Order pickers, baggage handlers and carers bend forward hundreds of times in a shift, and their lower backs suffer for it. We supply workplace aids to employers in logistics and care, and want a passive back-support exoskeleton: a frame worn over work clothes that takes part of the load off the back in each bend, with nothing to charge.

The wearer puts it on and takes it off alone. Between lifts they walk, twist, lean sideways and crouch, and the frame must follow without riding up or digging in. It should lie close to the body. One size must adjust to most adults. It is used indoors, in dust and sweat, by several people in turn, so its padding must come off for washing. Our service desk repairs straps from its own stock of 25 mm webbing, which the frame must accept.

This is a premium product. Employers pay for comfort and a long life, so cost matters less than either, but volumes are too small to carry much tooling.

| Need | Target or limit |
|---|---|
| Support from both hips together, at a 60° bend | At least 30 Nm |
| Resistance of one hip at 30°, as in a long stride | At most 12 Nm |
| Hip bend before any stop | At least 100° |
| Force on the chest in a lift | At most 90 N |
| Force on each thigh in a lift | At most 75 N |
| Life | 200,000 bends, one every two seconds at the busiest |
| Mass | At most 3 kg |
| Sideways adjustment at each thigh, without tools | At least 30 mm |
| Pull to open the front closure by hand | At most 80 N |
| Straps | Standard 25 mm webbing |
| Volume | 250 a year |

**Design reasoning**

**What the body has to feel**

The brief asks for 30 Nm at 60°, so 15 Nm a hip. Gas and steel springs scatter by up to 10%, so I aim at about 17 Nm. At 30° the same hip may resist with 12 Nm at most, and in a crouch it should fade.

An elastic strap down the back is the lightest answer. It runs perhaps 100 mm behind the hips, so it would need 300 N, and that pulls the shoulders down onto the spine I want to relieve. A lever frame pushes instead: back on the chest and back on the thighs, with a sprung joint at each hip. The hip axis lies about 450 mm below the chest pivots, so 34 Nm needs only 76 N at the chest.

**A hip that helps at 60° and lets go at 120°**

A torsion spring on the hip axis is the simple choice. Its torque rises in a straight line: 15 Nm at 60° becomes 30 Nm at 120°, twice the thigh force, just when the wearer crouches. I use a cam, a roller and a spring, because the cam's slope sets the torque at each angle. It lifts 2 mm a radian at rest, 8 at 30°, 13.5 at 60° and 3.5 at 120°, 17.4 mm in all.

The spring has to store about 22 J over that lift. A coil that starts slack would end near 2,500 N. A gas spring starts at 1,150 N and, by my estimate, reaches only 1,280 N at 60°, so roller, cam and slider carry about half. That gives 1,280 N × 13.5 mm = 17.3 Nm. It is a 10/22 unit with 22 mm stroke, made to length and ordered for 250,000 cycles, and the two in one frame are paired within 5%.

The roller's line runs 11.5 mm ahead of the pivot. At 60° the push then leans only 4 to 5° from the slider's path. On the pivot's centre line it would lean 28°, and the slider would rub with nearly 700 N instead of 100. The price is a lean of 29° at rest, where the slider hardly moves.

Cam, roller and spring lie in one plane, so the housing is 26 mm thick. That leaves 1.8 mm of wall over the spring, and 1.2 mm under the serial strip's recess. The 16 mm roller runs on a sealed needle bearing, loaded to 1,500 N of its 3,300. The slider is phosphor bronze against anodised aluminium, the cam case-hardened steel. The 10 mm pivot turns in two flanged bushes. At rest the joint sits on two polyurethane buffers; at 120° the housing's nose meets the carrier.

**Rods that bow, and joints that follow**

A stiff torso frame would fight every difference between its pivots and the wearer's spine. I make each torso member a single bent rod of spring steel, 7 mm thick, which bows by an estimated 60 mm in a lift. The hip's 17.3 Nm alone gives about 510 MPa (section modulus 33.7 mm³). With the sideways pull of the thigh I estimate 680 MPa where the rod enters its sleeve, or 0.73 of its fatigue strength after shot-peening. A 6 mm rod would see 1,080 MPa and fail that test; an 8 mm rod would be 1.7 times as stiff.

Up at the chest, each rod pitches ±40° and swivels ±30°, and the cushions turn ±20° under the link. At the foot the rod must not turn freely, or the thigh shell would ride off the leg. So its sleeve sits in a slit bore, set from square to 70° outward and clamped by two M4 screws whose heads face out, within reach while it is worn. A 3 mm coiled pin carries the 7 Nm of twist from rod to sleeve: 7 Nm over 7 mm is 1,000 N on each shear plane, of 3,800. For rod and pin I count 84 N at the thigh, where the check below finds 65, so both have something in hand.

The thigh tube is aluminium, 15 × 2, bent twice: 14° back, so that it follows the leg down, then 93° inward to bring the shell in front of it. The shell's push twists it in its seat with about 8 Nm, or 9 with strong springs. A cross pin alone would wear its holes oval, so the housing's lower block is a split clamp, and the pin sets the angle and backs it up. Each shell slides on the tube through four notches, 13 mm apart, on a snap button, and tilts ±20° with the thigh.

The chest link parts in the middle. A two-prong aluminium tongue snaps round a hardened 6 mm post. It also carries about 9 Nm across the seam, so its prongs are 9 mm deep for strength and 3 mm wide to spring.

Hip pads and belts keep the frame in place, and the belts behind the pelvis answer the pushes on chest and thighs. Their plates swing ±30° on the hip pivots. The strap slots in these plates and in the cushion carriers are 27 × 4, and each leaves a closed bar, 8 × 4, for a suspender.

**Making 250 a year**

At 500 joints a year I mill the housings, carriers and cams; casting tools would not pay. The housing splits on the tube's axis, so every room inside opens to the parting face and each half needs two set-ups. Chest link, cushion carriers and belt plates have pockets, funnels and curved grooves and come in lefts and rights: laser-sintered PA12 needs no tool for any of them. The thigh shell must be thin, tough and smooth, so it earns a mould in polypropylene; I keep it symmetrical, and one mould serves both legs. The chest cushion is alike front and back for the same reason. Rods are bent cold, stress-relieved, drilled, countersunk and only then peened, so that the peening covers the holes' edges; a spring maker must do that. Pads and straps are cut flat and sewn.

Bought parts include the gas springs, needle bearings, roller pins, bushes, snap buttons, buckles and fasteners. There are no cables or hoses.

**Putting it together and keeping it going**

A spring of 1,150 N must not be wrestled into an open housing. It is laid in slack, with an M8 screw and its keyed nut at its foot. Once the housing is shut, the screw is run in until the roller touches, then 1.6 turns more for 2 mm of preload. The same screw unloads it for service. The sleeve goes into its clamp next, then the rod and its cross pin, then the belt plate and pivot caps, then the chest. The straps are threaded last and their eyes sewn in place. For washing, three screws free each hip pad, and the chest cushions peel off hook and loop. A plug in the housing lets grease in.

**Check against the brief**

- Support at 60°: to be tested. With the joints at 60° it is 34.6 Nm, but the rods' bow (60 mm over 450) lets them lag the body by about 8°. That leaves about 32 Nm, and 29 with springs 10% weak, so each frame's torque is measured and weak pairs go back.
- Resistance at 30°: met, about 9.5 Nm, and 10.5 with a strong spring.
- Hip bend: met, 120° against 100°.
- Chest force: met by the sum, 77 N of 90, but strong springs give 85, and more once warm. It has to be measured warm, and pairs that are too strong go back too.
- Thigh force: met by the sum. The shell's push passes 267 mm from the hip axis, so 17.3 Nm presses with 65 N, and the 19.0 Nm of strong springs with 71. On a shorter tube without the bend back, the shell would sit 60 mm higher and press with 84 N, or 92. But 71 N is still close to the limit, and the shell is nearer the knee, so the force has to be measured and the fit in a crouch tried.
- Life: to be tested. The spring's supplier must confirm his cycles at one bend every two seconds, strides included, and rods and chest link need a fatigue test. The rods get a limited service life.
- Mass: met on my estimate of 2.5 kg against 3, to be weighed with the guard that the cam still needs.
- Thigh adjustment: met, three steps of 13 mm make 39 mm, against 30.
- Opening pull: to be tested; I estimate 55 N.
- Webbing: met, the slots are 27 mm wide.
- Volume: met by these processes. Cost: not costed.
- Wear: chest and belt open in front, and the joints stand 56 mm out from the pads' inner faces. Donning alone, riding up, digging in and closeness are to be tried on wearers.
- Dust and sweat: not shown. The guard must also keep dust off the slider, and the rods' fatigue test must include sweat.

Some weak spots stay open. The support is always on, so the frame should come off for driving or long sitting; I have yet to ask the buyer if it needs an off switch. The cam lies open in its slot, where it can injure a hand or catch loose cloth. That is a hazard: before release a folding guard must cover the cam at every angle of the hip. The housing's nose swings through its place, so room for it that still leaves 100° of bend has to be worked out, and may make the joint bulkier. The model doesn't have this guard yet. The rods must not be levered against their stops with the chest shut, since that can bend the tongue; the links still need shoulders to take that load. The rods have one length, so the chest pad sits higher on a short wearer than on a tall one; the fit on most adults is to be tested, and may call for rods of adjustable length. On very narrow hips the two shells' wings nearly touch, so they must become shorter. The suspenders are sewn round their bars, so they are wiped in place, not taken off for washing; if that won't do for the buyer, they need clips.

design.py (build123d, millimetres) builds the pieces and their assembly, and ends with product, the parts list, where each made piece names the folder of its shop programs. Its other words: bodies: what moves as one, the first standing still; joins: how the copies of a body hold; joints: a tree, each at 0 in the pose drawn; stops: copies that meet at the end of a range; followers: pushed along until they touch; order: each copy with the way it comes from, and how far; show: about six seconds of the product at work; stands: false if it is held, hung or bolted down; slings: cloth or cord fast to two bodies; bends: pressed aside as the other moves; yearly: how many are made in a year; spec: the ratings, loads, sizes and flows of such a product. Part 1 of 3:

FILE: design.py
import math
from functools import cache

from build123d import *


RIGHT, LEFT = 1, -1  # the wearer's sides; a left piece is the right one mirrored in its own XY plane
SIDES = (RIGHT, LEFT)

# ---- Worn position: the hip joints stand 445 apart and 85 behind the chest link, square to the body within 2 degrees.
# The shells are slid two notches outward, which puts them 210 apart on the thighs with 40 between their wings
SWIVEL_WORN, PITCH_WORN, ROD_WORN = -6, -15, 37.5  # the last is a turn about the rod's foot
NOTCH_WORN = 2

CHEST_AT, CHEST_LEAN = (2, -475, 47), (-10, 2, -5)
CUSHION_TURN = -9
SWIVEL = {RIGHT: 12, LEFT: 0.5}
PITCH = {RIGHT: 23, LEFT: 20.5}
ROLL = {RIGHT: 49, LEFT: 45}  # how far outward each hip joint is clamped on its rod
BELT_TURN = {RIGHT: 11, LEFT: -17}
SHELL_TURN = {RIGHT: 4, LEFT: -4}

# ---- Travel to each side of the worn position
CUSHION_RANGE, SWIVEL_RANGE, PITCH_RANGE, BELT_RANGE, SHELL_RANGE = 20, 30, 40, 30, 20
ROLL_RANGE, HIP_RANGE = 70, 120  # one way only: the worn position is a stop of each
CHEST_NEWTONS, THIGH_NEWTONS = 90, 75

# ---- Chest link: x toward the rod, y toward the feet, z forward from its back face
LINK_R, LOBE_R, LOBE_X, NECK_R, LINK_H, SEAM = 48, 28, 68, 14, 19, 0.15
CROWN = ((LINK_H, 19, 13), (9, 54, 40))  # height, half width at the seam, radius over the lobe
GRIP_RIBS, GRIP_STEP, GRIP_D = 7, 12, 1.8
ROD_Z = 7
PIVOT_D, PIVOT_TOP, TRUNNION_D, PRINT_PLAY = 24, 13, 18, 0.25
COVER_T, COVER_RIM, COVER_SINK_D = 4, 2, 6.5  # the rod levers on the cover with 400 N
COVER_SCREWS = [(73, 18.5), (73, -18.5), (54, 12), (54, -12)]
PILOT_D, TAPPING_L = 2.3, 9.5
# A spring pin near the rod's end, where little bending is left, stands out as a stop; a punch drives it out from behind
ROD_PIN_D, ROD_PIN_L, ROD_PIN_OUT, PUNCH_HOLE_D = 3, 10, 7, 3.5
PITCH_PIN_X = -4.5
SPRING_PIN_PRESS = 0.12  # a free spring pin is 0.3 or more over its hole
TRACK_R, TRACK_T, STUD_CIRCLE, STUD_STEP = 47.5, 1.5, 31, 38
TRACK_SCREWS = [(7, 41.5), (7, -41.5), (42, 0)]
STUD_D, STUD_L, STUD_BAR_W, STUD_BAR_T = 6, 7, 10, 2.5  # three studs on one curved bar, so that none can spin
STUD_ROOM_W, STUD_ROOM_H, HOLLOW_H = 13, 3.5, 11
# In a lift the tongue carries 9 N m across the seam: its prongs are deep for that, and narrow so that they spring
TONGUE_L, TONGUE_W, TONGUE_T, TONGUE_Z, TONGUE_ROOT = 36, 25, 9, 5, -24  # its length to each side of the seam
BARB, PRONG_W = 0.6, 3  # it shuts with about 30 N and pulls open with about 55 N, against 24 N in a lift
PRONG_ROOM = (1, 2.5)  # beside each prong, at the pocket's neck and at its end: spread, they still clear it by 0.6
POST_X, POST_D, POST_L, POST_Z, POST_PRESS = 12, 6, 16, 0.1, 0.08  # a hardened dowel, which the track plate keeps in
TIP_TAPER, TIP_ANGLE, MOUTH_LEAD = 2, 30, 1  # the tongue finds its pocket from 3 aside
TONGUE_PINS, TONGUE_PIN_D, TONGUE_PIN_L = [(-30, 7), (-30, -7)], 3, 14
PLATE_Z, PLATE_T, PLATE_BOSS_D = -7, 4, 10
PLATE_OUTLINE = [(4, -77, 16), (47, -61, 30), (84, -61, 7), (80, -38, 15), (54, 8, 60), (44, 45, 15), (4, 47, 8)]
PLATE_SLOT = (64, -51)  # it leaves a closed bar of 8 x 4 for the suspender
PLATE_HOLE, PLATE_HOLE_D = (8, -52), 2.5
PLATE_LUGS = (-44, 34)
CUSHION_OUTLINE = [(1, -84, 26), (46, -84, 30), (74, -44, 24), (70, 0, 60), (50, 54, 22), (1, 54, 16)]
CUSHION_PILLOW = [(7, -5.5), (2, -3), (0, 0), (2, 3), (7, 5.5)]  # set-in from the rim, height; alike both ways, so one mould serves both sides
COINS, COIN_D, COIN_T = [(22, -52), (48, -26), (22, 33)], 20, 2  # hook and loop, so that the cushion peels off

# ---- Torso rod, from the chest pivot to the hip: (straight, turn about the rod, bend, radius)
ROD_D, ROD_BACK, ROD_FOOT = 7, 10, 136
ROD_BENDS = [(55, 0, 87, 33), (21, -126, 17, 230), (58, 180, 33, 300)]

# ---- Cam carrier: x along the rod toward the feet, y forward, z outward, the hip axis at the origin
SOCKET_Y, SOCKET_D, SOCKET_TOP, SOCKET_END = -26, 12, -22, 8
SOCKET_PLAY, COLLAR_D, COLLAR_L = 0.02, 14, 6  # the rod's sleeve is clamped in a 12 H7 bore
# The bent rod bears on a plastic liner in the sleeve's mouth, so nothing frets it there, and on steel only at its unbent end
LINER_D, LINER_L, LINER_PRESS, LINER_LEAD, RELIEF_D, SEAT_L = 9, 10, 0.04, 0.3, 7.5, 10
# The socket is slit. Two M4 screws at 2.5 N m, reached from outside while it is worn, hold 20 N m about the rod; the thigh puts up to 7 N m on it
CLAMP_SCREWS, CLAMP_SCREW_L, CLAMP_SINK = [(-14, -37), (-4, -38)], 25, 4.5
SLIT_W, SLIT_SAW_D, SLIT_END_X = 1, 50, -12
# A coiled pin through the rod and both walls of its sleeve carries that torque: 1,000 N on each shear plane, of 3,800
ROLL_PIN_X, ROLL_PIN_L, ROLL_PIN_OUT = 4, 14, 8.5
ROLL_PIN_SINK_D = 4.4  # the rod's hole is countersunk at both ends and then peened, so that the pin bears on no sharp edge
ROLL_SLOT_W = 5  # the slot that frees the jaw takes the pin's end, and stops it where the hip joint is square
FAN_R, FAN_END, FAN_GAP, FAN_PROUD = 46, 23, 1, 0.5
TANG_X, TANG_END = 12, -38
TANG_DOWELS, DOWEL_D, DOWEL_L = [(17.5, -19), (17.5, -32)], 4, 24
CHEEK_T, CHEEK_R, CHEEK_FACING = 4, 18.5, 150  # the carrier's outer wall, which holds the pivot pin and roofs the gap behind the head
BUFFER_D, BUFFER_L, BUFFER_ALONG, BUFFER_SQUEEZE = 6, 8, 12, 0.2  # the hip comes to rest on two buffers, with metal 1 behind
AXLE_D, AXLE_PLAY, AXLE_PRESS, AXLE_THREAD = 10, 0.04, 0.03, 12  # pressed into the cheek, runs in two flanged 10 x 12 bushes, M5 at each end
CAP_D, CAP_T = 20, 2.5
BELT_PIN_R, BELT_PIN_ANGLE, BELT_PIN_D, BELT_PIN_L, BELT_PIN_IN = 21, 258, 4, 8, 4.5

# ---- Hip housing: the carrier's frame, turned forward by REST
REST = 15
HOUSING_L, HOUSING_T, BACK_Y, FRONT_Y, HEAD_R, EDGE_R = 142, 26, -4, 27, 14, 1.5
BLOCK_X, BLOCK_Y, BLOCK_T = 96, 53, 21
NOSE_FACING, BACK_FACING = 270 - REST - HIP_RANGE, 280
INNER_Z, SPLIT_Z = -HOUSING_T / 2, -2
HOUSING_SCREWS, HOUSING_SCREW_L = [(44, -1.5), (101.5, 47), (136, 27), (136.5, 1.5)], 16  # countersunk M3
HEAD_SCREW, HEAD_SCREW_D = (45, 23.3), 2.5  # the front wall has room for an M2.5 only
# The thigh twists the housing, and its two bushes shear the parting face with up to 730 N: a dowel on each side of the slider takes it
HOUSING_DOWELS, HOUSING_DOWEL_D, HOUSING_DOWEL_L, DOWEL_SLIP = [(35, -2.5), (29, 23.8)], 3, 12, 0.02
LINE_Y = 11.5  # the line of roller and gas spring
PLUG_X, PLUG_D, PLUG_H, PLUG_SLOT = 34, 20, 0.8, (13, 1.5, 1.3)  # the slot's length, width and depth
PLUG_THREAD, PLUG_PITCH, PLUG_L, PLUG_RELIEF = 16, 0.5, 2.7, (1, 15.2)  # the relief's width and diameter
LABEL_X, LABEL_SIZE, LABEL_T = 82, (48, 23), 0.5
STICKER_X, STICKER_SIZE = 51.5, (10, 16)
STRIP_X, STRIP_SIZE, STRIP_DEPTH = 119, (5, 22), 0.6  # the serial number's strip, sunk in the block
# Cam, follower and gas spring
CAM_T, CAM_ROOM = 8, 29.5
CAM_RATE = [2, 5, 11, 13.5, 11, 6.5, 3.5]
ROLLER_X, ROLLER_D, ROLLER_T = 17, 16, 12
NEEDLE_D, NEEDLE_BORE, NEEDLE_L = 12, 8, 12  # sealed needle bearing HK0812-2RS: 1,500 N at most, of the 3,300 N that it is rated for
NEEDLE_SEAT = 11.98  # 12 N6
SLIDER_NOSE, SLIDER_FORK, SLIDER_END, SLIDER_W, SLIDER_T, SLIDER_GAP, SLIDE_PLAY, SLIDER_LEAD = 7, 9, 19, 18, 20, 12.6, 0.05, 0.8
# The needles run on a DIN 5402 bearing roller. It goes right through both cheeks of the fork, and the guide's floors keep it there
ROLLER_PIN_L, ROLLER_PIN_R, ROLLER_PIN_PRESS = SLIDER_T, 0.5, 0.03
SPRING_D, SPRING_ROD_D, SPRING_STROKE, SPRING_BODY, SPRING_EDGE, SPRING_STUD = 22, 10, 22, 69, 1.5, 8
SPRING_NEWTONS, SPRING_PRELOAD = 1150, 2  # at rest it is this far in, and holds the hip on its buffers
SPRING_TRAVEL = SPRING_STROKE - SPRING_PRELOAD  # the cam uses 17.4 of it
# The spring is laid in at its free length. An M8 screw in the housing's foot loads it once the housing is shut, and unloads it for service
SPRING_SEAT, BED_SPARE, BED_PLAY = 125, (3.5, 5.5), 0.2  # the bed is longer at its top and foot: clear of its round corners, it takes a spring that is 2 long or short
JACK_D, JACK_L, JACK_HOLE, NUT_FLATS, NUT_H = 8, 16, 10, 13, 4
BUSH_D, BUSH_L, BUSH_FLANGE_D, BUSH_WALL = 12, 7, 18, 1
BUSH_MOUTH_D = BUSH_D + 2 * BUSH_WALL  # a 12 H7 seat, whose chamfer clears the bend under the bush's flange
SLOT_HALF = CAM_T / 2 + BUSH_WALL + 0.1
POCKET_R = 3.5

# ---- Thigh tube and shell
TUBE_D, TUBE_WALL, TUBE_Y, TUBE_RAKE, TUBE_IN = 15, 2, 42, 15, 34
TUBE_BENDS, TUBE_END, TUBE_PAST = [(14, 180, 14, 85), (34.5, 90, 93, 85)], 56, 25  # back along the leg, then inward across its front
BUNG_H, BUNG_L = 3.5, 11  # the domed plug in the tube's end rounds off the shell's boss
# The housing's block is a split clamp: its inner half stands off round the tube, and two M3 screws at 1.5 N m draw it on
PINCH_X, PINCH_GAP, PINCH_R = 80, 0.6, 7
TUBE_PIN_X, TUBE_PIN_L, TUBE_PIN_PLAY = -17, 22, 0.15  # the pin sets the tube's angle and backs the clamp up
SHELL_WORN, SHELL_R, SHELL_T, SHELL_DROP, SHELL_FLARE = 17, 95, 3, 12, (60, 7)
SHELL_OUTLINE = [(98, -35, 32), (98, 35, 32), (0, 62, 180), (-98, 35, 32), (-98, -35, 32), (0, -62, 180)]  # laid flat
BOSS_D, BOSS_MOUTH, BOSS_END, BOSS_BORE, BORE_DRAFT = 21, -21, 18, 15.4, 0.5
BOSS_GROOVE_X, BOSS_GROOVE = 2, (2.5, 0.7)  # across the boss's crown: its width and depth
PATCH, PATCH_H, BOSS_BLEND = (38, 80, 14), 1.2, 2
BEAD_H, BEAD_FLANKS = 0.8, (0.5, 2.5, 5, 7)  # the bead round the rim: set-in of its foot and crest, outside and inside
# The shell slides outward along its tube to suit the wearer. A snap button on the thigh's side stands in one of four notches,
# which are cross slots, so that their ends also limit the tilt
NOTCHES, NOTCH_STEP, NOTCH_PLAY, NOTCH_WALL = 4, 13, 0.25, 2
BUTTON_X, BUTTON_D, BUTTON_STAND, BUTTON_TIP, BUTTON_HOLE = -15.5, 5, 3, 2, 5.3
LEAF_L, LEAF_W, LEAF_T, LEAF_BEND = 27, 6, 0.5, 2  # its V spring

# ---- Belt plate and hip pad: x down the body, y forward, the hip axis at the origin
BELT_PLATE_T, BELT_PLATE_GAP, BELT_HUB_R = 4, 1.1, 12.5
BELT_FAN_R, BELT_FAN_FACING, BELT_GROOVE = 36, 10, 2.8  # the fan covers the carrier's inner face
BELT_ARM = [(-2, 10, 2), (-26, 24, 20), (-86, 22, 8), (-102, 3, 4), (-79, -30, 4), (-28, -25, 20), (-2, -10, 2)]
BELT_SLOT, BELT_SLOT_FACING, BELT_RELIEF = (-82, -8), 215, 1.5  # the suspender leaves up the back
BELT_RIB = (14, 44)  # makes up for the relief, so that the closed bar is 8 x 4: it bears 300 N pulled 30 degrees aslant
# Three M4 screws go from outside into a nut plate in the pad, which comes off for washing
PAD_SCREWS, PAD_SCREW_L, PAD_HOLE_D = [(-74, 13), (-50, -12), (-48, 12)], 8, 4.5
NUT_PLATE_T, NUT_PLATE_RIM, CLINCH_D = 1.5, 7, 5.4
PAD_Z = INNER_Z - BELT_PLATE_GAP - BELT_PLATE_T
PAD_OUTLINE = [(-34, 90, 24), (-84, 87, 24), (-97, 11, 200), (-82, -244, 35), (8, -159, 90), (149, -183, 30),
               (138, -108, 70), (104, -4, 60), (-61, -96, 45), (-26, 18, 60), (-12, 50, 30)]
PAD_FOLDS = {RIGHT: [(0, 49, 95, 37, 45), (0, -77, -103, 52, 60)], LEFT: [(0, 36, 90, 31, 45), (0, -39, -78, 44, 60)]}  # x, y, heading, angle, radius
CLOTH_T, STIFFENER_T, BINDING_T, BINDING_W, FOAM_T, FOAM_INSET = 1, 1, 2, 8, 10, 17
BINDING_SEAM, BINDING_GAP = (-33, 5), 0.5  # its ends butt behind the belt plate
PAD_SHOULDER = [(6, 0, 45), (9.5, 4, 52), (13.5, 9.5, 50), (17.5, 13.5, 40), (22, 16.5, 28)]  # set-in from the rim, height, slope
QUILTS, QUILT_ENDS, QUILT_R, QUILT_DEPTH, LINING_LOFT = (-26, -8, 10, 28), (-100, -12), 7, 2.7, 2  # the lining puffs out between its creases

# ---- Webbing. A strap is a row of folds: (straight before it, skew, angle, radius), or a straight alone
WEB_W, WEB_T, WEB_SLOT, WEB_SLOT_R, LAP = 25, 1, (27, 4), 1, 20  # slots take standard 25 mm webbing
CHEST_EYE = [(LAP - 4, 0, -90, 1.5), (PLATE_T - 1.8, 0, 90, 1.5)]  # the sewn end, down through the carrier's slot
EYE_R, EYE_ANGLE, TAB_L = 2.1, 189, 28  # the sewn eye round a slider's middle bar
GLIDE_L, GLIDE_W, GLIDE_BAR, GLIDE_PINCH = 21, 32, 3, 0.2
LOCK_L, LOCK_SPAN, NIP_ANGLE, NIP_R, NIP_L = 30, 11, 45, 2, 2.5  # a ladder lock: its length, the step between its bars, the belt's way down to its lip, the lip's land
BUCKLE_W, BUCKLE_H, SOCKET_L, PLUG_LENGTH, BUCKLE_BAR, BUCKLE_R = 31, 8, 31, 18, 3.2, 2.2
KEEPER_AT, KEEPER_TURN, KEEPER_W, KEEPER_GAP = (-143, -378), -35, 56, 0.5
KEEPER_L, KEEPER_EDGE = 58, 32  # a six-sided patch: its length at the middle and at its folds
# Places on the pads' pattern: x, y, heading
FRONT_BELT_ON, BACK_BELT_ON, SEAT_BELT_ON = (-59, 56, 90), (-66, -135, -90), (118, -125, -90)
LOCKS_ON = [(-62, 73, 90), (-62, -140, -90), (100, -158, -90)]  # ladder locks on sewn tabs, under the right pad
SUSPENDER_OUT = {  # from the chest, through the keeper, to the slider; with their loops, both are 1,200 long
    RIGHT: [(8, 0, 180, 3.2), (74.5, 6.5, -10, 55), (11.5, 41, 99.5, 5), (10.5, 13, 74, 30), (124, 26, 75, 8), (8.5, 3, 25, 33), (29.5, 16, -152.5, 16),
            (17, 34.5, -116.5, 42), (80, 13, -87.5, 5), (13.5, -15, 84.5, 9), (26.5, 57, 150, 9), (8, 48, 70.5, 12), (24.5,)],
    LEFT: [(8, 0, 180, 3.2), (14, 5.5, -116, 6), (7, 27, 99.5, 6), (16, -33.5, 119.5, 24), (17.5, 28, -85.5, 4), (18, -38.5, -145.5, 5), (4.5, -30, 40, 55),
           (12, -9, 77, 35), (5, -23, 30, 71), (3.5, -14.5, 58, 12), (10.5, 2, 63, 20), (135, 45.5, 46.5, 20), (14.5, 3, -55, 20), (21.5, -55.5, 37, 19),
           (34,)]}
SUSPENDER_LOOP = {  # round the other side's belt plate and back to the slider
    RIGHT: [(25, -1, 19, 160), (29.5, -36, -67, 14), (6.5, -9, 61, 18), (27, -5, -165.5, 2.7), (16, 19.5, -21.5, 10), (5.5, 1, 20, 10), (7.5, 24.5, -94, 15),
            (13.5, 52, 109, 10), (15.5, 8.5, -33, 10), (64.5,)],
    LEFT: [(30.5, -1, 24, 80), (14.5, -44, -81.5, 18), (14.5, -49.5, 94.5, 35), (18.5, 0, -178, 2.7), (26, 51, -42.5, 20), (11, 33, -36.5, 110), (6, 20.5, 61, 10),
           (13, -28, -34, 10), (55.5,)]}
FRONT_BELT = {  # from the right wing's lock, or the left wing, to the slider
    RIGHT: [(7, 2.5, -67, 12), (5, -12, -76, 5), (9.5, 20.5, 51.5, 109), (19.5, 57.5, -51, 5), (20, 11.5, 10, 10), (27.5,)],
    LEFT: [(33, 0, -54, 5), (8, -26, -102, 7), (10, 7.5, -13, 230), (7, -11, 58, 5), (17.5,)]}
BUCKLE_LOOP = {RIGHT: (84, -182), LEFT: (48, -184)}
# From the left pad to the lock. Each tail comes out under its lock's lip, and lies folded back over the lock
BACK_BELT = [(39.5, 15.5, 16, 4), (20.5, 59, -116.5, 6), (43, -0.5, -163.5, 20), (12.5, -37.5, 108.5, 4), (19.5, 29, 161.5, 9), (25,)]
SEAT_BELT = [(37, -1.5, 73.5, 6), (7, 20.5, -186.5, 7), (22.5, -3, -85, 17), (4.5, -13, 1.5, 95), (5, -26.5, 65.5, 12), (12.5, 20, 154.5, 10), (37.5,)]
TAIL_OUT, TAIL_R, TAIL_L = 11, 2.2, 59
SEAT_TAIL = [(TAIL_L, 1, -21, 25), (13, -40, 80, 20), (13, -34, -70, 30), (58,)]

UP = (Align.CENTER, Align.CENTER, Align.MIN)
DOWN = (Align.CENTER, Align.CENTER, Align.MAX)


# ================================================================ helpers
def sin(a):
    return math.sin(math.radians(a))


def cos(a):
    return math.cos(math.radians(a))


def polar(r, angle, along=0):
    """The point r out at that angle, and along further to the left."""
    return r * cos(angle) - along * sin(angle), r * sin(angle) + along * cos(angle)


def hub_corner(r, a, b):
    """The rounded corner between two sides that touch a circle about the origin, facing the angles a and b."""
    return (*polar(r / cos((b - a) / 2), (a + b) / 2), r)


def outline_edges(corners):
    """The arcs and lines of an outline, from its corners: x, y and the radius there."""
    arcs = []
    for before, (x, y, r), after in zip(corners[-1:] + corners, corners, corners[1:] + corners[:1]):
        at = Vector(x, y)
        a, b = (Vector(*before[:2]) - at).normalized(), (Vector(*after[:2]) - at).normalized()
        half = math.acos(a.dot(b)) / 2
        arcs.append((at + a * r / math.tan(half), at + (a + b).normalized() * (r / math.sin(half) - r), at + b * r / math.tan(half)))
    edges = []
    for arc, following in zip(arcs, arcs[1:] + arcs[:1]):
        edges += [Edge.make_three_point_arc(*arc), Edge.make_line(arc[2], following[0])]
    return edges


def rounded(corners):
    face = Face(Wire(outline_edges(corners)))
    return face if face.normal_at().Z > 0 else -face


def spots(corners, inset=0, step=8):
    """A row of points along each line and arc of an outline that runs anticlockwise, set in from it."""
    rows = []
    for edge in outline_edges(corners):
        count = max(round(edge.length / step), 4)
        rows.append([edge @ (i / count) + Vector(0, 0, 1).cross(edge % (i / count)) * inset for i in range(count + 1)])
    return rows


def curve(points):
    return Edge.make_spline(list(points), parameters=list(range(len(points))))


def fence(rings):
    """A closed wall through rings, each made of rows of points."""
    return Shell.make_loft([Wire([curve(row) for row in ring]) for ring in rings])


def within(body, wall, point):
    """What a wall leaves of a body, on the side of the point."""
    return next(s for s in body.split(wall, keep=Keep.ALL) if s.is_inside(point))


def mirrored(part):
    with BuildPart() as left:
        add(part)
        mirror(about=Plane.XY, mode=Mode.REPLACE)
    return left.part


def put(side, x=0, y=0, z=0, turn=0, roll=0):
    """A step from one frame to the next, as on the right or mirrored for the left."""
    return Pos(x, y, side * z) * Rot(0, 0, turn) * Rot(side * roll, 0, 0)


def facing(side, x=0, y=0, z=0, way=1):
    """A place for a piece that both sides share, its +z along that way of the right side's z."""
    return put(side, x, y, z) * Rot(0 if side * way > 0 else 180, 0, 0)


def bent(side, bends):
    """The frame at the end of a bent bar, and the lines and arcs that lead there."""
    frame, edges = Location(), []
    for straight, turn, angle, r in bends:
        start, frame = frame.position, frame * put(side, straight, roll=turn)
        middle, end = (frame * Pos(0, r) * Rot(0, 0, a) * Pos(0, -r) for a in (angle / 2, angle))
        edges += [Edge.make_line(start, frame.position), Edge.make_three_point_arc(frame.position, middle.position, end.position)]
        frame = end
    return frame, edges


def bar_path(bends, before, after):
    end, edges = bent(RIGHT, bends)
    return Wire([Edge.make_line((-before, 0, 0), edges[0] @ 1), *edges[1:], Edge.make_line(end.position, (end * Pos(after, 0)).position)])


def allowance(fold):
    return math.radians(abs(fold[3])) * fold[4]


def rolled(fold, run):
    """Carries the flat cloth that lies run into a fold (x, y, heading, angle, radius) to its place."""
    x, y, heading, angle, r = fold
    r = math.copysign(r, angle)
    axis = Pos(x, y) * Rot(0, 0, heading) * Pos(-allowance(fold) / 2, 0, r)
    return axis * Rot(0, -math.degrees(run / r), 0) * Pos(-run, 0) * axis.inverse()


def into(fold, x, y):
    """How far a point of the flat lies into a fold."""
    return min(max((x - fold[0]) * cos(fold[2]) + (y - fold[1]) * sin(fold[2]) + allowance(fold) / 2, 0), allowance(fold))


def band(spans):
    """A folded band. Each span is a row of four-cornered sections: two for a flat, more for a fold."""
    faces = [Face(Wire.make_polygon(end)) for end in (spans[0][0], spans[-1][-1])]
    for span in spans:
        rails = [curve(row) for row in zip(*span)]
        faces += [Face.make_surface_from_curves(a, b) for a, b in zip(rails, rails[1:] + rails[:1])]
    return Solid(Shell(faces))


def chained(first, folds, last):
    """The spans of a band: the sections of its folds, with the flats between them."""
    ends = [first, *(section for fold in folds for section in (fold[0], fold[-1])), last]
    flats = [ends[i:i + 2] for i in range(0, len(ends), 2)]
    return [span for pair in zip(flats, folds) for span in pair] + flats[-1:]


# ================================================================ chest pad
def link_outline(inset=0):
    with BuildSketch() as outline:
        Circle(LINK_R - inset)
        with Locations((LOBE_X, 0)):
            Circle(LOBE_R - inset)
        fillet([v for v in outline.vertices() if abs(v.Y) > 1], NECK_R + inset)
        split(bisect_by=Plane.YZ.offset(SEAM))
    return outline.sketch


def cover_outline(play=0):
    with BuildSketch() as outline:
        add(link_outline(COVER_RIM + play))
        Circle(LINK_R + play, mode=Mode.SUBTRACT)
    return outline.sketch


def rod_notch():
    """The flared way for the rod, whose flanks end the swivel."""
    with BuildSketch() as notch:
        with Locations(Pos(LOBE_X, 0) * Rot(0, 0, SWIVEL_WORN)):
            Polygon((0, 0), polar(ROD_D / 2, -90 - SWIVEL_RANGE), polar(40, -SWIVEL_RANGE, -ROD_D / 2), (45, 0),
                    polar(40, SWIVEL_RANGE, ROD_D / 2), polar(ROD_D / 2, 90 + SWIVEL_RANGE), align=None)
    return notch.sketch


def tongue_pocket():
    """A funnel, then a neck that guides the tongue; further in it widens for the prongs to spread"""
    neck, end = PRONG_ROOM
    with BuildPart() as pocket:
        for x, beside, above in ((SEAM, neck + MOUTH_LEAD, MOUTH_LEAD), (SEAM + MOUTH_LEAD, neck, 0), (TONGUE_L + 0.5, end, 0)):
            with BuildSketch(Plane.YZ.offset(x)):
                with Locations((0, TONGUE_Z + TONGUE_T / 2)):
                    Rectangle(TONGUE_W + 2 * beside, TONGUE_T + 2 * (PRINT_PLAY + above))
        loft(ruled=True)
    return pocket.part


@cache
def link_half():
    reach = LINK_R + NECK_R
    neck_x = (reach ** 2 - (LOBE_R + NECK_R) ** 2 + LOBE_X ** 2) / (2 * LOBE_X)
    neck_y = math.sqrt(reach ** 2 - neck_x ** 2)
    with BuildPart() as crown:
        for z, half, r in CROWN:
            with BuildSketch(Plane.XY.offset(z)):
                lean = math.degrees(math.asin((half - r) / LOBE_X))
                tip = Vector(LOBE_X + r * sin(lean), r * cos(lean))
                with BuildLine():
                    Polyline(tip, (0, half / cos(lean)), (0, -half / cos(lean)), (tip.X, -tip.Y))
                    ThreePointArc((tip.X, -tip.Y), (LOBE_X + r, 0), tip)
                make_face()
        loft(ruled=True)
        extrude(crown.faces().sort_by(Axis.Z)[0], amount=CROWN[1][0])
    with BuildPart() as link:
        extrude(link_outline(), amount=LINK_H + 1)
        add(crown.part, mode=Mode.INTERSECT)
        for way in (1, -1):  # finger ribs in the neck
            with Locations((neck_x, way * neck_y)):
                with PolarLocations(NECK_R, GRIP_RIBS, -90 * way - GRIP_STEP * (GRIP_RIBS - 1) / 2, GRIP_STEP * GRIP_RIBS):
                    Cylinder(GRIP_D / 2, LINK_H, align=UP, mode=Mode.SUBTRACT)
        extrude(cover_outline(), amount=COVER_T / 2, mode=Mode.SUBTRACT)
        extrude(rod_notch(), amount=ROD_Z + ROD_D / 2 + 2 * PRINT_PLAY, mode=Mode.SUBTRACT)
        with Locations((LOBE_X, 0)):
            Cylinder(PIVOT_D / 2 + PRINT_PLAY, PIVOT_TOP + PRINT_PLAY, align=UP, mode=Mode.SUBTRACT)
        with BuildSketch():  # the groove for the stud bar
            Circle(STUD_CIRCLE + STUD_ROOM_W / 2)
            Circle(STUD_CIRCLE - STUD_ROOM_W / 2, mode=Mode.SUBTRACT)
        extrude(amount=STUD_ROOM_H, mode=Mode.SUBTRACT)
        with BuildSketch():  # hollows beside the tongue
            Circle(STUD_CIRCLE + STUD_ROOM_W / 2)
            Rectangle(2 * LINK_R, TONGUE_W + 10, mode=Mode.SUBTRACT)
            split(bisect_by=Plane.YZ.offset(3))
        extrude(amount=HOLLOW_H, mode=Mode.SUBTRACT)
        add(tongue_pocket(), mode=Mode.SUBTRACT)
        with Locations(*COVER_SCREWS):
            Cylinder(PILOT_D / 2, TAPPING_L + 1, align=UP, mode=Mode.SUBTRACT)
        with Locations(*TRACK_SCREWS):
            Cylinder(PILOT_D / 2, TAPPING_L + 1 - TRACK_T, align=UP, mode=Mode.SUBTRACT)
    return link.part


def make_right_chest_link():
    with BuildPart() as link:
        add(link_half())
        with Locations((POST_X, 0)):  # for the post that the prongs snap round
            Cylinder((POST_D - POST_PRESS) / 2, POST_Z + POST_L, align=UP, mode=Mode.SUBTRACT)
    return link.part


def make_left_chest_link():
    with BuildPart() as link:
        add(link_half())
        with Locations(*[(-x, y, STUD_ROOM_H) for x, y in TONGUE_PINS]):
            Cylinder(TONGUE_PIN_D / 2, TONGUE_PIN_L, align=UP, mode=Mode.SUBTRACT)
    return mirrored(link.part)


def tongue_outline():
    half, slit = TONGUE_W / 2, POST_D / 2 - BARB
    upper = [(TONGUE_ROOT, half - PRONG_W, 6), (POST_X - 13, half - PRONG_W, 8), (POST_X - 6, slit, 4), (POST_X + 7, slit, 8),
             (TONGUE_L, slit + 2.5, 2), (TONGUE_L, half - 1.5, 2), (POST_X, half, 40), (-TONGUE_L, half, 3)]
    with BuildSketch() as outline:
        add(rounded(upper + [(x, -y, r) for x, y, r in reversed(upper)]))
        with Locations((POST_X, 0)):
            Circle(POST_D / 2 + 0.05, mode=Mode.SUBTRACT)
    return outline.sketch


def make_tongue():
    with BuildPart() as tongue:
        extrude(tongue_outline(), amount=TONGUE_T)
        with Locations(*TONGUE_PINS):
            Hole(TONGUE_PIN_D / 2)
        for z, way in ((TONGUE_T - TIP_TAPER, 1), (TIP_TAPER, -1)):
            split(bisect_by=Plane((TONGUE_L, 0, z), z_dir=(sin(TIP_ANGLE), 0, way * cos(TIP_ANGLE))), keep=Keep.BOTTOM)
    return tongue.part


def make_pivot_cover():
    with BuildPart() as cover:
        with BuildSketch(Plane.XY.offset(-COVER_T / 2)):
            add(cover_outline(PRINT_PLAY))
            with Locations((LOBE_X, 0)):
                Circle(TRUNNION_D / 2 + PRINT_PLAY, mode=Mode.SUBTRACT)
            with Locations(*COVER_SCREWS):
                Circle(1.7, mode=Mode.SUBTRACT)
        extrude(amount=COVER_T)
        with Locations(*COVER_SCREWS):
            Cylinder(COVER_SINK_D / 2, COVER_T, align=DOWN, mode=Mode.SUBTRACT)
    return cover.part


PITCH_WINDOW, WINDOW_W = 2 * (ROD_PIN_OUT * sin(PITCH_RANGE) + ROD_PIN_D / 2 * cos(PITCH_RANGE)), ROD_PIN_D + 0.8
PIVOT_STEP = COVER_T / 2 + 0.1


def pitch_window():
    """Its ends stop the rod's pin"""
    with BuildSketch() as window:
        with Locations((PITCH_PIN_X, 0)):
            SlotOverall(PITCH_WINDOW, WINDOW_W, rotation=90)
    return window.sketch


def make_pivot_piece():
    with BuildPart() as piece:
        with BuildSketch(Plane.XZ):
            Polygon((0, -COVER_T / 2), (TRUNNION_D / 2 - 0.5, -COVER_T / 2), (TRUNNION_D / 2, 0.5 - COVER_T / 2), (TRUNNION_D / 2, PIVOT_STEP), (PIVOT_D / 2, PIVOT_STEP),
                    (PIVOT_D / 2, PIVOT_TOP - 0.5), (PIVOT_D / 2 - 0.5, PIVOT_TOP), (0, PIVOT_TOP), align=None)
        revolve(axis=Axis.Z)
        with Locations((0, 0, ROD_Z)):
            Cylinder(ROD_D / 2 + 0.05, PIVOT_D + 2, rotation=(0, 90, 0), mode=Mode.SUBTRACT)
        extrude(Pos(0, 0, ROD_Z - 1) * pitch_window(), amount=-PIVOT_TOP, mode=Mode.SUBTRACT)
        with Locations((PITCH_PIN_X, 0)):
            Hole(PUNCH_HOLE_D / 2)
    return piece.part


STUDS = [polar(STUD_CIRCLE, i * STUD_STEP) for i in (-1, 0, 1)]


def make_track_plate():
    with BuildPart() as track:
        with BuildSketch() as flat:
            Circle(TRACK_R)
            split(bisect_by=Plane.YZ.offset(SEAM))
            fillet([v for v in flat.vertices() if abs(v.Y) > 1], 1)
            reach = STUD_STEP + CUSHION_RANGE - math.degrees(PRINT_PLAY / STUD_CIRCLE)
            SlotArc(Edge.make_circle(STUD_CIRCLE, start_angle=-reach, end_angle=reach), STUD_D + 2 * PRINT_PLAY, mode=Mode.SUBTRACT)
            with Locations(*TRACK_SCREWS):
                Circle(1.7, mode=Mode.SUBTRACT)
        extrude(amount=TRACK_T)
    return track.part


def stud_bar_outline():
    with BuildSketch() as outline:
        SlotArc(Edge.make_circle(STUD_CIRCLE, start_angle=-STUD_STEP, end_angle=STUD_STEP), STUD_BAR_W)
    return outline.sketch


def make_stud_bar():
    with BuildPart() as bar:
        extrude(stud_bar_outline(), amount=STUD_BAR_T)
        with Locations(*STUDS):
            Cylinder(STUD_D / 2, STUD_L, align=DOWN)
            Hole(1.5)
    return bar.part


STUD_Z = 0.1


def make_right_cushion_carrier():
    back, boss_top = PLATE_Z - PLATE_T, -TRACK_T - 0.4
    with BuildPart() as plate:
        with BuildSketch(Plane.XY.offset(back)):
            add(rounded(PLATE_OUTLINE))
            with Locations(*[(SEAM, y) for y in PLATE_LUGS]):  # the two carriers turn each other by these lugs
                Rectangle(6, 8, align=(Align.MIN, Align.CENTER))
            with Locations(PLATE_SLOT):
                RectangleRounded(*WEB_SLOT, WEB_SLOT_R, mode=Mode.SUBTRACT)
            with Locations(PLATE_HOLE):
                Circle(PLATE_HOLE_D / 2, mode=Mode.SUBTRACT)
        extrude(amount=PLATE_T)
        with Locations(*[(x, y, PLATE_Z) for x, y in STUDS]):
            Cylinder(PLATE_BOSS_D / 2, boss_top - PLATE_Z, align=UP)
        with Locations(*[(x, y, boss_top) for x, y in STUDS]):
            CounterSinkHole(STUD_D / 2 + 0.15, STUD_D / 2 + 0.9, boss_top + STUD_L - STUD_Z, 90)
        with Locations(*[Pos(x, y, back) * Rot(180, 0, 0) for x, y in STUDS]):
            CounterSinkHole(1.7, 3.4, STUD_L, 90)
    return plate.part


def make_left_cushion_carrier():
    return mirrored(make_right_cushion_carrier())


CUSHION_Z = PLATE_Z - PLATE_T - COIN_T - CUSHION_PILLOW[-1][1]


def make_chest_cushion():
    with BuildPart() as cushion:
        for inset, z in CUSHION_PILLOW:
            with BuildSketch(Plane.XY.offset(z)):
                add(rounded(CUSHION_OUTLINE))
                offset(amount=-inset)
        loft()
    return cushion.part


# ================================================================ torso rod
def make_right_torso_rod():
    """Oil-tempered spring wire, EN 10270-2 VDSiCr of 1,700 MPa, shot-peened. At the liner a lift takes it from 85 to 680 MPa:
    that uses 0.73 of its fatigue strength, and would use 0.88 unpeened."""
    foot = bent(RIGHT, ROD_BENDS)[0] * put(RIGHT, ROD_FOOT, roll=ROD_WORN)
    with BuildPart() as rod:
        with BuildSketch(Plane.YZ.offset(-ROD_BACK)):
            Circle(ROD_D / 2)
        sweep(path=bar_path(ROD_BENDS, ROD_BACK, ROD_FOOT + SOCKET_END))
        chamfer([e for f in rod.faces().filter_by(GeomType.PLANE) for e in f.edges()], 0.5)
        with Locations(put(RIGHT, PITCH_PIN_X, roll=-PITCH_WORN), foot * Pos(ROLL_PIN_X, 0)):
            Cylinder(ROD_PIN_D / 2, 2 * ROD_D, mode=Mode.SUBTRACT)
        with Locations(*[foot * facing(RIGHT, ROLL_PIN_X, 0, way * ROD_D / 2, way) for way in (1, -1)]):
            CounterSinkHole(ROD_PIN_D / 2, ROLL_PIN_SINK_D / 2, ROD_D / 2, 90)
    return rod.part


def make_left_torso_rod():
    return mirrored(make_right_torso_rod())


SLEEVE_TOP, SLEEVE_BORE = SOCKET_TOP - COLLAR_L - 0.1, ROD_D + 0.05


def sleeve_profile():
    r, shoulder = (SOCKET_D - SOCKET_PLAY) / 2, SLEEVE_TOP + COLLAR_L
    return [(SOCKET_END, r - 0.5), (SOCKET_END - 0.5, r), (shoulder, r), (shoulder, COLLAR_D / 2), (SLEEVE_TOP + 1, COLLAR_D / 2), (SLEEVE_TOP, COLLAR_D / 2 - 1)]


def make_rod_sleeve():
    with BuildPart() as sleeve:
        with BuildSketch():
            shoulder, seat = SLEEVE_TOP + LINER_L, SOCKET_END - SEAT_L
            Polygon((SOCKET_END, SLEEVE_BORE / 2), *sleeve_profile(), (SLEEVE_TOP, LINER_D / 2 + LINER_LEAD), (SLEEVE_TOP + LINER_LEAD, LINER_D / 2),
                    (shoulder, LINER_D / 2), (shoulder, RELIEF_D / 2), (seat, RELIEF_D / 2), (seat + 0.1, SLEEVE_BORE / 2), align=None)
        revolve(axis=Axis.X)
        with Locations((ROLL_PIN_X, 0)):
            Cylinder(ROD_PIN_D / 2, COLLAR_D, mode=Mode.SUBTRACT)
    return sleeve.part


# ================================================================ hip joint, torso side
FAN_TOP = HOUSING_T / 2 + FAN_PROUD
CHEEK_TOP = FAN_TOP + CHEEK_T
ROLL_SLOT_Z = -SOCKET_D / 2 * cos(ROLL_RANGE + math.degrees(math.asin(ROD_PIN_D / SOCKET_D)))
SOCKET_DRILLED = SOCKET_END + 1.5
TANG_SLOT_X, TANG_SLOT_W = TANG_X - 0.5, CAM_T + 0.1
SLIT_PATH = [(x, SOCKET_Y - SLIT_SAW_D / 2) for x in (SOCKET_TOP - SLIT_SAW_D / 2, SLIT_END_X)]  # of the saw's centre
ROLL_SLOT_ENDS = (-FAN_R - ROLL_SLOT_W, SOCKET_Y + (ROD_PIN_D + SPRING_PIN_PRESS - ROLL_SLOT_W) / 2)  # the y of its end's centres
BELT_PIN_AT = polar(BELT_PIN_R, BELT_PIN_ANGLE)
BUFFER_AT = polar(HEAD_R + BUFFER_D / 2 - BUFFER_SQUEEZE, BACK_FACING + REST, BUFFER_ALONG)


def carrier_outline():
    """A short fan behind the housing's head, with an open V below it. Its front face is the hip's stop in flexion."""
    back = BACK_FACING + REST
    with BuildSketch() as fan:
        Polygon((SOCKET_TOP, -HEAD_R), (SOCKET_TOP, -60), (60, -60), polar(HEAD_R + FAN_GAP, back, 60), polar(HEAD_R + FAN_GAP, back), (0, -HEAD_R), align=None)
        add(cheek_outline(), mode=Mode.INTERSECT)
        Circle(HEAD_R + FAN_GAP, mode=Mode.SUBTRACT)
    return fan.sketch


def cheek_outline():
    shift = FAN_END - CHEEK_R
    x, y, r = hub_corner(CHEEK_R, 0, CHEEK_FACING)
    shoulder = (CHEEK_R - (SOCKET_TOP - shift) * cos(CHEEK_FACING)) / sin(CHEEK_FACING)
    with BuildSketch() as outline:
        add(rounded([(x + shift, y, r), (SOCKET_TOP, shoulder, 8), (SOCKET_TOP, -60, 1), (FAN_END, -60, 1)]))
        Circle(FAN_R, mode=Mode.INTERSECT)
        fillet([v for v in outline.vertices() if math.hypot(v.X, v.Y) > FAN_R - 1 and abs(v.X) > 1], 6)
    return outline.sketch

def make_right_cam_carrier():
    with BuildPart() as carrier:
        extrude(Pos(0, 0, INNER_Z) * carrier_outline(), amount=FAN_TOP - INNER_Z, dir=(0, 0, 1))
        extrude(Pos(0, 0, FAN_TOP) * cheek_outline(), amount=CHEEK_T, dir=(0, 0, 1))
        Hole(AXLE_D / 2)
        with Locations(*TANG_DOWELS):
            Hole(DOWEL_D / 2)
        with Locations((TANG_SLOT_X, 0)):
            Box(FAN_R, 2 * FAN_R, TANG_SLOT_W, align=(Align.MIN, Align.CENTER, Align.CENTER), mode=Mode.SUBTRACT)
        with Locations((*BUFFER_AT, INNER_Z)):
            Cylinder((BUFFER_D - BUFFER_SQUEEZE) / 2, FAN_TOP - INNER_Z, align=UP, mode=Mode.SUBTRACT)
        with Locations((*BELT_PIN_AT, INNER_Z)):
            Cylinder(BELT_PIN_D / 2, BELT_PIN_IN, align=UP, mode=Mode.SUBTRACT)
        with BuildSketch(Plane.XY):  # the socket
            r = SOCKET_D / 2
            with Locations((0, SOCKET_Y)):
                Polygon((SOCKET_TOP, 0), (SOCKET_DRILLED, 0), (SOCKET_DRILLED, r), (SOCKET_TOP + 0.5, r), (SOCKET_TOP, r + 0.5), align=None)
        revolve(axis=Axis((0, SOCKET_Y, 0), (1, 0, 0)), mode=Mode.SUBTRACT)
        with BuildSketch(Plane.XY.offset(ROLL_SLOT_Z)):
            SlotArc(Edge.make_line(*[(ROLL_PIN_X, y) for y in ROLL_SLOT_ENDS]), ROLL_SLOT_W)
        extrude(amount=HOUSING_T, dir=(0, 0, -1), mode=Mode.SUBTRACT)
        with Locations((ROLL_PIN_X, SOCKET_Y)):
            Cylinder(PUNCH_HOLE_D / 2, HOUSING_T, align=UP, mode=Mode.SUBTRACT)
        with BuildSketch(Plane.XY.offset(ROLL_SLOT_Z)):  # the clamp's slit
            SlotArc(Edge.make_line(*SLIT_PATH), SLIT_SAW_D)
        extrude(amount=SLIT_W, dir=(0, 0, -1), mode=Mode.SUBTRACT)
        with Locations(*[(x, y, CHEEK_TOP) for x, y in CLAMP_SCREWS]):  # clear down to the slit, and tapped through the jaw
            CounterBoreHole(2.25, 3.75, CLAMP_SINK, CHEEK_TOP - ROLL_SLOT_Z + SLIT_W / 2)
            Hole(2)
    return carrier.part


def make_left_cam_carrier():
    return mirrored(make_right_cam_carrier())


def lift(bend):
    """How far the cam has pushed the roller at that bend of the hip, and how fast, in mm a radian."""
    step = HIP_RANGE / (len(CAM_RATE) - 1)
    i = min(max(int(bend // step), 0), len(CAM_RATE) - 2)
    rate = CAM_RATE[i] + (CAM_RATE[i + 1] - CAM_RATE[i]) * (bend / step - i)
    whole = sum(CAM_RATE[j] + CAM_RATE[j + 1] for j in range(i)) * step / 2
    return math.radians(whole + (CAM_RATE[i] + rate) / 2 * (bend - i * step)), rate


def cam_point(bend):
    """Where the roller touches the cam."""
    rise, rate = lift(bend)
    centre = Vector(ROLLER_X + rise, LINE_Y)
    normal = Vector(centre.X, LINE_Y - rate).normalized()
    return (centre - normal * ROLLER_D / 2).rotate(Axis.Z, REST + bend)


def cam_outline():
    """A plain lobe, whose back slopes down to the carrier and leaves no hook; then the tang."""
    flank = [cam_point(bend) for bend in range(-5, HIP_RANGE + 10, 5)]
    heel, throat, edge = (SOCKET_TOP + 5, 0.5 - HEAD_R), (TANG_X, -7), FAN_END - 0.5
    corners = [heel, throat, (TANG_X, TANG_END), (edge, TANG_END), (edge, 0)]
    with BuildSketch() as outline:
        with BuildLine():
            Spline(*flank)
            Polyline(flank[-1], *corners, flank[0])
        make_face()
        for at, r in zip([flank[-1], *corners], (3, 3, 4.5, 3, 5, 8)):
            fillet(outline.vertices().sort_by_distance(at)[0], r)
    return outline.sketch


def make_cam():
    with BuildPart() as cam:
        extrude(cam_outline(), amount=CAM_T / 2, both=True)
        Hole(AXLE_D / 2)
        with Locations(*TANG_DOWELS):
            Hole(DOWEL_D / 2)
    return cam.part


AXLE_TOP, AXLE_FOOT = CHEEK_TOP, PAD_Z - PRINT_PLAY
AXLE_L = AXLE_TOP - AXLE_FOOT


def make_pivot_pin():
    with BuildPart() as pin:
        Cylinder((AXLE_D - AXLE_PLAY) / 2, AXLE_L, align=UP)
        with Locations((0, 0, AXLE_L)):
            Cylinder((AXLE_D + AXLE_PRESS) / 2, CHEEK_T, align=DOWN)
        chamfer([pin.edges().filter_by(GeomType.CIRCLE).sort_by(Axis.Z)[i] for i in (0, -1)], 0.5)
        Cylinder(2.1, AXLE_L, align=UP, mode=Mode.SUBTRACT)
        with Locations((0, 0, 0), (0, 0, AXLE_L - AXLE_THREAD)):
            Cylinder(2.5, AXLE_THREAD, align=UP, mode=Mode.SUBTRACT)
    return pin.part


def make_pivot_cap():
    with BuildPart() as cap:
        Cylinder(CAP_D / 2, CAP_T, align=UP)
        chamfer(cap.edges().sort_by(Axis.Z)[-1], 1)
        Hole(2.75)
    return cap.part


# ================================================================ hip joint, thigh side
TUBE_SEAT = Pos(HOUSING_L, TUBE_Y, SPLIT_Z) * Rot(0, 0, TUBE_RAKE)
TUBE_BALL_R = 5
DOWEL_DEPTH = HOUSING_DOWEL_L / 2  # pressed into the outer half; the inner slips over them
BED_TOP, BED_FOOT = SPRING_SEAT - SPRING_BODY - BED_SPARE[0], SPRING_SEAT + BED_SPARE[1]


def housing_outline(block=True):
    nose = (HEAD_R - FRONT_Y * sin(NOSE_FACING)) / cos(NOSE_FACING)
    flare = (HEAD_R - BACK_Y * sin(BACK_FACING)) / cos(BACK_FACING)
    foot = [(HOUSING_L, BLOCK_Y, 3), (BLOCK_X, BLOCK_Y, 4), (BLOCK_X, FRONT_Y, 5)] if block else [(HOUSING_L, FRONT_Y, 4)]
    return rounded([(nose, FRONT_Y, 3), hub_corner(HEAD_R, NOSE_FACING, BACK_FACING), (flare, BACK_Y, 60), (HOUSING_L, BACK_Y, 4), *foot])


def housing_pockets():
    """The rooms for cam, slider, gas spring and nut: each one's outline, and its reach to each side of the cam's plane"""
    with BuildSketch() as cam_room:
        Circle(CAM_ROOM)
    with BuildSketch() as guide:
        with Locations((ROLLER_X - SLIDER_NOSE - 1.5, LINE_Y)):
            RectangleRounded(BED_TOP, SLIDER_W + 2 * SLIDE_PLAY, POCKET_R, align=(Align.MIN, Align.CENTER))
    with BuildSketch() as bed:
        with Locations((BED_FOOT, LINE_Y)):
            RectangleRounded(BED_FOOT - BED_TOP, SPRING_D + 2 * BED_PLAY, POCKET_R, align=(Align.MAX, Align.CENTER))
    with BuildSketch() as nut_room:  # its floors key the nut's flats
        with Locations((BED_FOOT + NUT_H, LINE_Y)):
            RectangleRounded(3 * NUT_H, NUT_FLATS + 4.4, 2.2, align=(Align.MAX, Align.CENTER))
    return [(cam_room.sketch, SLOT_HALF), (guide.sketch, SLIDER_T / 2 + SLIDE_PLAY), (bed.sketch, SPRING_D / 2 + BED_PLAY), (nut_room.sketch, NUT_FLATS / 2 + 0.1)]


def pinch_outline():
    """The part of the inner half's parting face that is set back. Its back wall and its head still seat"""
    with BuildSketch() as outline:
        with Locations((PINCH_X, LINE_Y)):
            RectangleRounded(HOUSING_L + PINCH_R - PINCH_X, BLOCK_Y + PINCH_R - LINE_Y, PINCH_R, align=(Align.MIN, Align.MIN))
    return outline.sketch


def strip_outline():
    with BuildSketch() as outline:
        with Locations((STRIP_X, LINE_Y)):
            RectangleRounded(STRIP_SIZE[0] + 1, STRIP_SIZE[1] + 1, 2.2)
    return outline.sketch


@cache
def housing_room():
    with BuildPart() as seat:
        with Locations(Rot(0, 90, 0) * Pos(0, 0, -TUBE_IN - TUBE_BALL_R)):
            Cylinder(TUBE_D / 2, 2 * TUBE_IN, align=UP)
        fillet(seat.edges().filter_by(GeomType.CIRCLE).sort_by(Axis.X)[0], TUBE_BALL_R)
        with Locations(Pos(TUBE_PIN_X, 0) * Rot(90, 0, 0)):
            Cylinder(DOWEL_D / 2 + TUBE_PIN_PLAY, TUBE_PIN_L)
            with Locations((0, 0, TUBE_PIN_L / 2), (0, 0, -TUBE_PIN_L / 2)):
                Sphere(DOWEL_D / 2 + TUBE_PIN_PLAY)
    with BuildPart() as room:
        for outline, reach in housing_pockets():
            extrude(outline, amount=reach, both=True)
        Cylinder(BUSH_D / 2, HOUSING_T + 2)
        with Locations(*[facing(RIGHT, z=way * SLOT_HALF, way=way) for way in (1, -1)]):
            Cone(BUSH_MOUTH_D / 2, BUSH_D / 2, BUSH_WALL, align=UP)
        with BuildSketch(Plane.YZ.offset(BED_FOOT)):  # the way for the preload screw
            with Locations((LINE_Y, 0)):
                Circle(JACK_HOLE / 2)
                Rectangle(JACK_HOLE, -SPLIT_Z, align=(Align.CENTER, Align.MAX))
        extrude(amount=JACK_L)
        add(TUBE_SEAT * seat.part)
    return room.part


def make_right_inner_housing():
    with BuildPart() as half:
        extrude(Pos(0, 0, INNER_Z) * housing_outline(), amount=SPLIT_Z - INNER_Z)
        fillet(half.edges().group_by(Axis.Z)[0], EDGE_R)
        add(housing_room(), mode=Mode.SUBTRACT)
        with Locations(*[Pos(x, y, INNER_Z) * Rot(180, 0, 0) for x, y in HOUSING_SCREWS]):
            CounterSinkHole(1.7, 3.4, HOUSING_T, 90)
        with Locations(Pos(*HEAD_SCREW, INNER_Z) * Rot(180, 0, 0)):
            CounterSinkHole(1.45, 2.85, HOUSING_T, 90)
        with Locations(*[(x, y, SPLIT_Z) for x, y in HOUSING_DOWELS]):
            Cylinder((HOUSING_DOWEL_D + DOWEL_SLIP) / 2, DOWEL_DEPTH + 1, align=DOWN, mode=Mode.SUBTRACT)
        with Locations((PLUG_X, LINE_Y)):
            Hole(PLUG_THREAD / 2)
        extrude(Pos(0, 0, INNER_Z) * strip_outline(), amount=STRIP_DEPTH, mode=Mode.SUBTRACT)
        extrude(Pos(0, 0, SPLIT_Z) * pinch_outline(), amount=-PINCH_GAP, mode=Mode.SUBTRACT)
    return half.part


SCREW_DEPTH = HOUSING_SCREW_L - (SPLIT_Z - INNER_Z) + 1


def make_right_outer_housing():
    with BuildPart() as half:
        extrude(Pos(0, 0, SPLIT_Z) * housing_outline(block=False), amount=HOUSING_T / 2 - SPLIT_Z)
        fillet(half.edges().group_by(Axis.Z)[-1], EDGE_R)
        extrude(Pos(0, 0, SPLIT_Z) * housing_outline(), amount=INNER_Z + BLOCK_T - SPLIT_Z)
        add(housing_room(), mode=Mode.SUBTRACT)
        with Locations(*[(x, y, SPLIT_Z) for x, y in HOUSING_SCREWS]):
            Cylinder(1.5, SCREW_DEPTH, align=UP, mode=Mode.SUBTRACT)
            Cylinder(1.25, SCREW_DEPTH + 1.5, align=UP, mode=Mode.SUBTRACT)
        with Locations((*HEAD_SCREW, SPLIT_Z)):
            Cylinder(HEAD_SCREW_D / 2, SCREW_DEPTH, align=UP, mode=Mode.SUBTRACT)
            Cylinder(2.05 / 2, SCREW_DEPTH + 1.5, align=UP, mode=Mode.SUBTRACT)
        with Locations(*[(x, y, SPLIT_Z) for x, y in HOUSING_DOWELS]):
            Cylinder(HOUSING_DOWEL_D / 2, DOWEL_DEPTH, align=UP, mode=Mode.SUBTRACT)
    return half.part


def make_left_inner_housing():
    return mirrored(make_right_inner_housing())


def make_left_outer_housing():
    return mirrored(make_right_outer_housing())


def plug_slot():
    with BuildSketch() as slot:
        SlotOverall(*PLUG_SLOT[:2], rotation=90)
    return slot.sketch


def make_grease_plug():
    r, rim, (relief, root) = PLUG_THREAD / 2, PLUG_D / 2, PLUG_RELIEF
    with BuildPart() as plug:
        with BuildSketch(Plane.XZ):
            Polygon((0, -PLUG_L), (r - 0.3, -PLUG_L), (r, 0.3 - PLUG_L), (r, -relief), (root / 2, -relief), (root / 2, 0),
                    (rim, 0), (rim, PLUG_H - 0.3), (rim - 0.3, PLUG_H), (0, PLUG_H), align=None)
        revolve(axis=Axis.Z)
        extrude(Pos(0, 0, PLUG_H) * plug_slot(), amount=-PLUG_SLOT[2], mode=Mode.SUBTRACT)
    return plug.part


def make_serial_strip():
    with BuildPart() as strip:
        with BuildSketch():
            RectangleRounded(*STRIP_SIZE, 1.7)
        extrude(amount=LABEL_T)
    return strip.part


def make_type_label():
    with BuildPart() as label:
        with BuildSketch():
            RectangleRounded(*LABEL_SIZE, 3)
        extrude(amount=LABEL_T)
    return label.part


def make_small_label():
    with BuildPart() as sticker:
        with BuildSketch():
            RectangleRounded(*STICKER_SIZE, 1.5)
        extrude(amount=LABEL_T)
    return sticker.part


def slider_outline():
    half = SLIDER_W / 2
    return rounded([(-SLIDER_NOSE, -half, 4), (SLIDER_END, -half, 1.5), (SLIDER_END, half, 1.5), (-SLIDER_NOSE, half, 4)])


def make_slider():
    with BuildPart() as slider:
        extrude(slider_outline(), amount=SLIDER_T / 2, both=True)
        chamfer([e for i in (0, -1) for e in slider.edges().group_by(Axis.Z)[i]], SLIDER_LEAD)
        with Locations((SLIDER_FORK, 0)):
            Box(30, 30, SLIDER_GAP, align=(Align.MAX, Align.CENTER, Align.CENTER), mode=Mode.SUBTRACT)
        Cylinder((NEEDLE_BORE - ROLLER_PIN_PRESS) / 2, SLIDER_T, mode=Mode.SUBTRACT)
        with Locations(Pos(SLIDER_FORK, 0) * Rot(0, 90, 0)):
            Cylinder(3, SLIDER_END, align=UP, mode=Mode.SUBTRACT)
    return slider.part


def make_roller():
    with BuildPart() as roller:
        Cylinder(ROLLER_D / 2, ROLLER_T)
        chamfer(roller.edges().filter_by(GeomType.CIRCLE), 0.4)
        Hole(NEEDLE_SEAT / 2)
    return roller.part


# ================================================================ thigh
def make_right_thigh_tube():
    end = bent(RIGHT, TUBE_BENDS)[0] * put(RIGHT, TUBE_END, roll=SHELL_WORN)
    with BuildPart() as tube:
        with BuildSketch(Plane.YZ.offset(-TUBE_IN)):
            Circle(TUBE_D / 2)
            Circle(TUBE_D / 2 - TUBE_WALL, mode=Mode.SUBTRACT)
        sweep(path=bar_path(TUBE_BENDS, TUBE_IN, TUBE_END + TUBE_PAST))
        chamfer([e for f in tube.faces().filter_by(GeomType.PLANE) for e in f.outer_wire().edges()], 0.5)
        with Locations(Pos(TUBE_PIN_X, 0) * Rot(90, 0, 0)):
            Cylinder(DOWEL_D / 2, TUBE_D + 2, mode=Mode.SUBTRACT)
        with Locations(end * Pos(BUTTON_X, 0)):
            Cylinder(BUTTON_HOLE / 2, TUBE_D, align=DOWN, mode=Mode.SUBTRACT)
    return tube.part


def make_left_thigh_tube():
    return mirrored(make_right_thigh_tube())


THIGH_Z = -SHELL_DROP - SHELL_R
NOTCH_L = 2 * ((TUBE_D / 2 + BUTTON_STAND - BUTTON_TIP) * sin(SHELL_RANGE) + (BUTTON_D / 2 - BUTTON_TIP) * cos(SHELL_RANGE) + BUTTON_TIP)
SHELL_TRAVEL = (NOTCHES - 1) * NOTCH_STEP
SHELL_REACH = TUBE_END + BOSS_MOUTH + 10  # the boss's play lets it run this far onto the bend


def thigh(extra):
    """The waisted drum that the shell lies on, extra larger than its middle surface."""
    r, (reach, flare) = SHELL_R + extra, SHELL_FLARE
    with BuildPart() as drum:
        with BuildSketch(Plane.YZ):
            with BuildLine():
                rim = (1.6 * reach, THIGH_Z - r - flare * 1.6 ** 2)
                ThreePointArc((-rim[0], rim[1]), (0, THIGH_Z - r), rim)
                Polyline(rim, (rim[0], THIGH_Z), (-rim[0], THIGH_Z), (-rim[0], rim[1]))
            make_face()
        revolve(axis=Axis((0, 0, THIGH_Z), (0, 1, 0)))
    return drum.part


def shell_blank(extra):
    """The shell from its hollow side out to extra, with a rim that narrows toward the thigh."""
    rings = [[[Vector(r * math.sin(p.X / SHELL_R), p.Y * wide, THIGH_Z + r * math.cos(p.X / SHELL_R)) for p in row] for row in spots(SHELL_OUTLINE)]
             for r, wide in ((SHELL_R - 8, 0.995), (SHELL_R + 16, 1.01))]
    return within((thigh(extra) - thigh(-SHELL_T / 2)).solid(), fence(rings), (0, 0, -SHELL_DROP))


def shell_bead():
    """The low bead round the rim of the outer face; its flanks are so flat that they draw at the wings' tips."""
    reach, flare = SHELL_FLARE

    def flank(foot, crest):
        def ring(inset, h):
            rows = [[(p, SHELL_R + SHELL_T / 2 + h + flare * (p.Y / reach) ** 2) for p in row] for row in spots(SHELL_OUTLINE, inset)]
            return [[Vector(r * math.sin(p.X / SHELL_R), p.Y, THIGH_Z + r * math.cos(p.X / SHELL_R)) for p, r in row] for row in rows]
        return fence([ring(foot + (crest - foot) * t, BEAD_H * t) for t in (-1, 2)])
    skin = (thigh(SHELL_T / 2 + BEAD_H) - thigh(SHELL_T / 2)).solid()
    crown = within(skin, flank(*BEAD_FLANKS[:2]), (0, 0, SHELL_T / 2 + BEAD_H / 2 - SHELL_DROP))
    return max(crown.split(flank(*BEAD_FLANKS[:1:-1]), keep=Keep.ALL), key=lambda s: s.bounding_box().size.X)
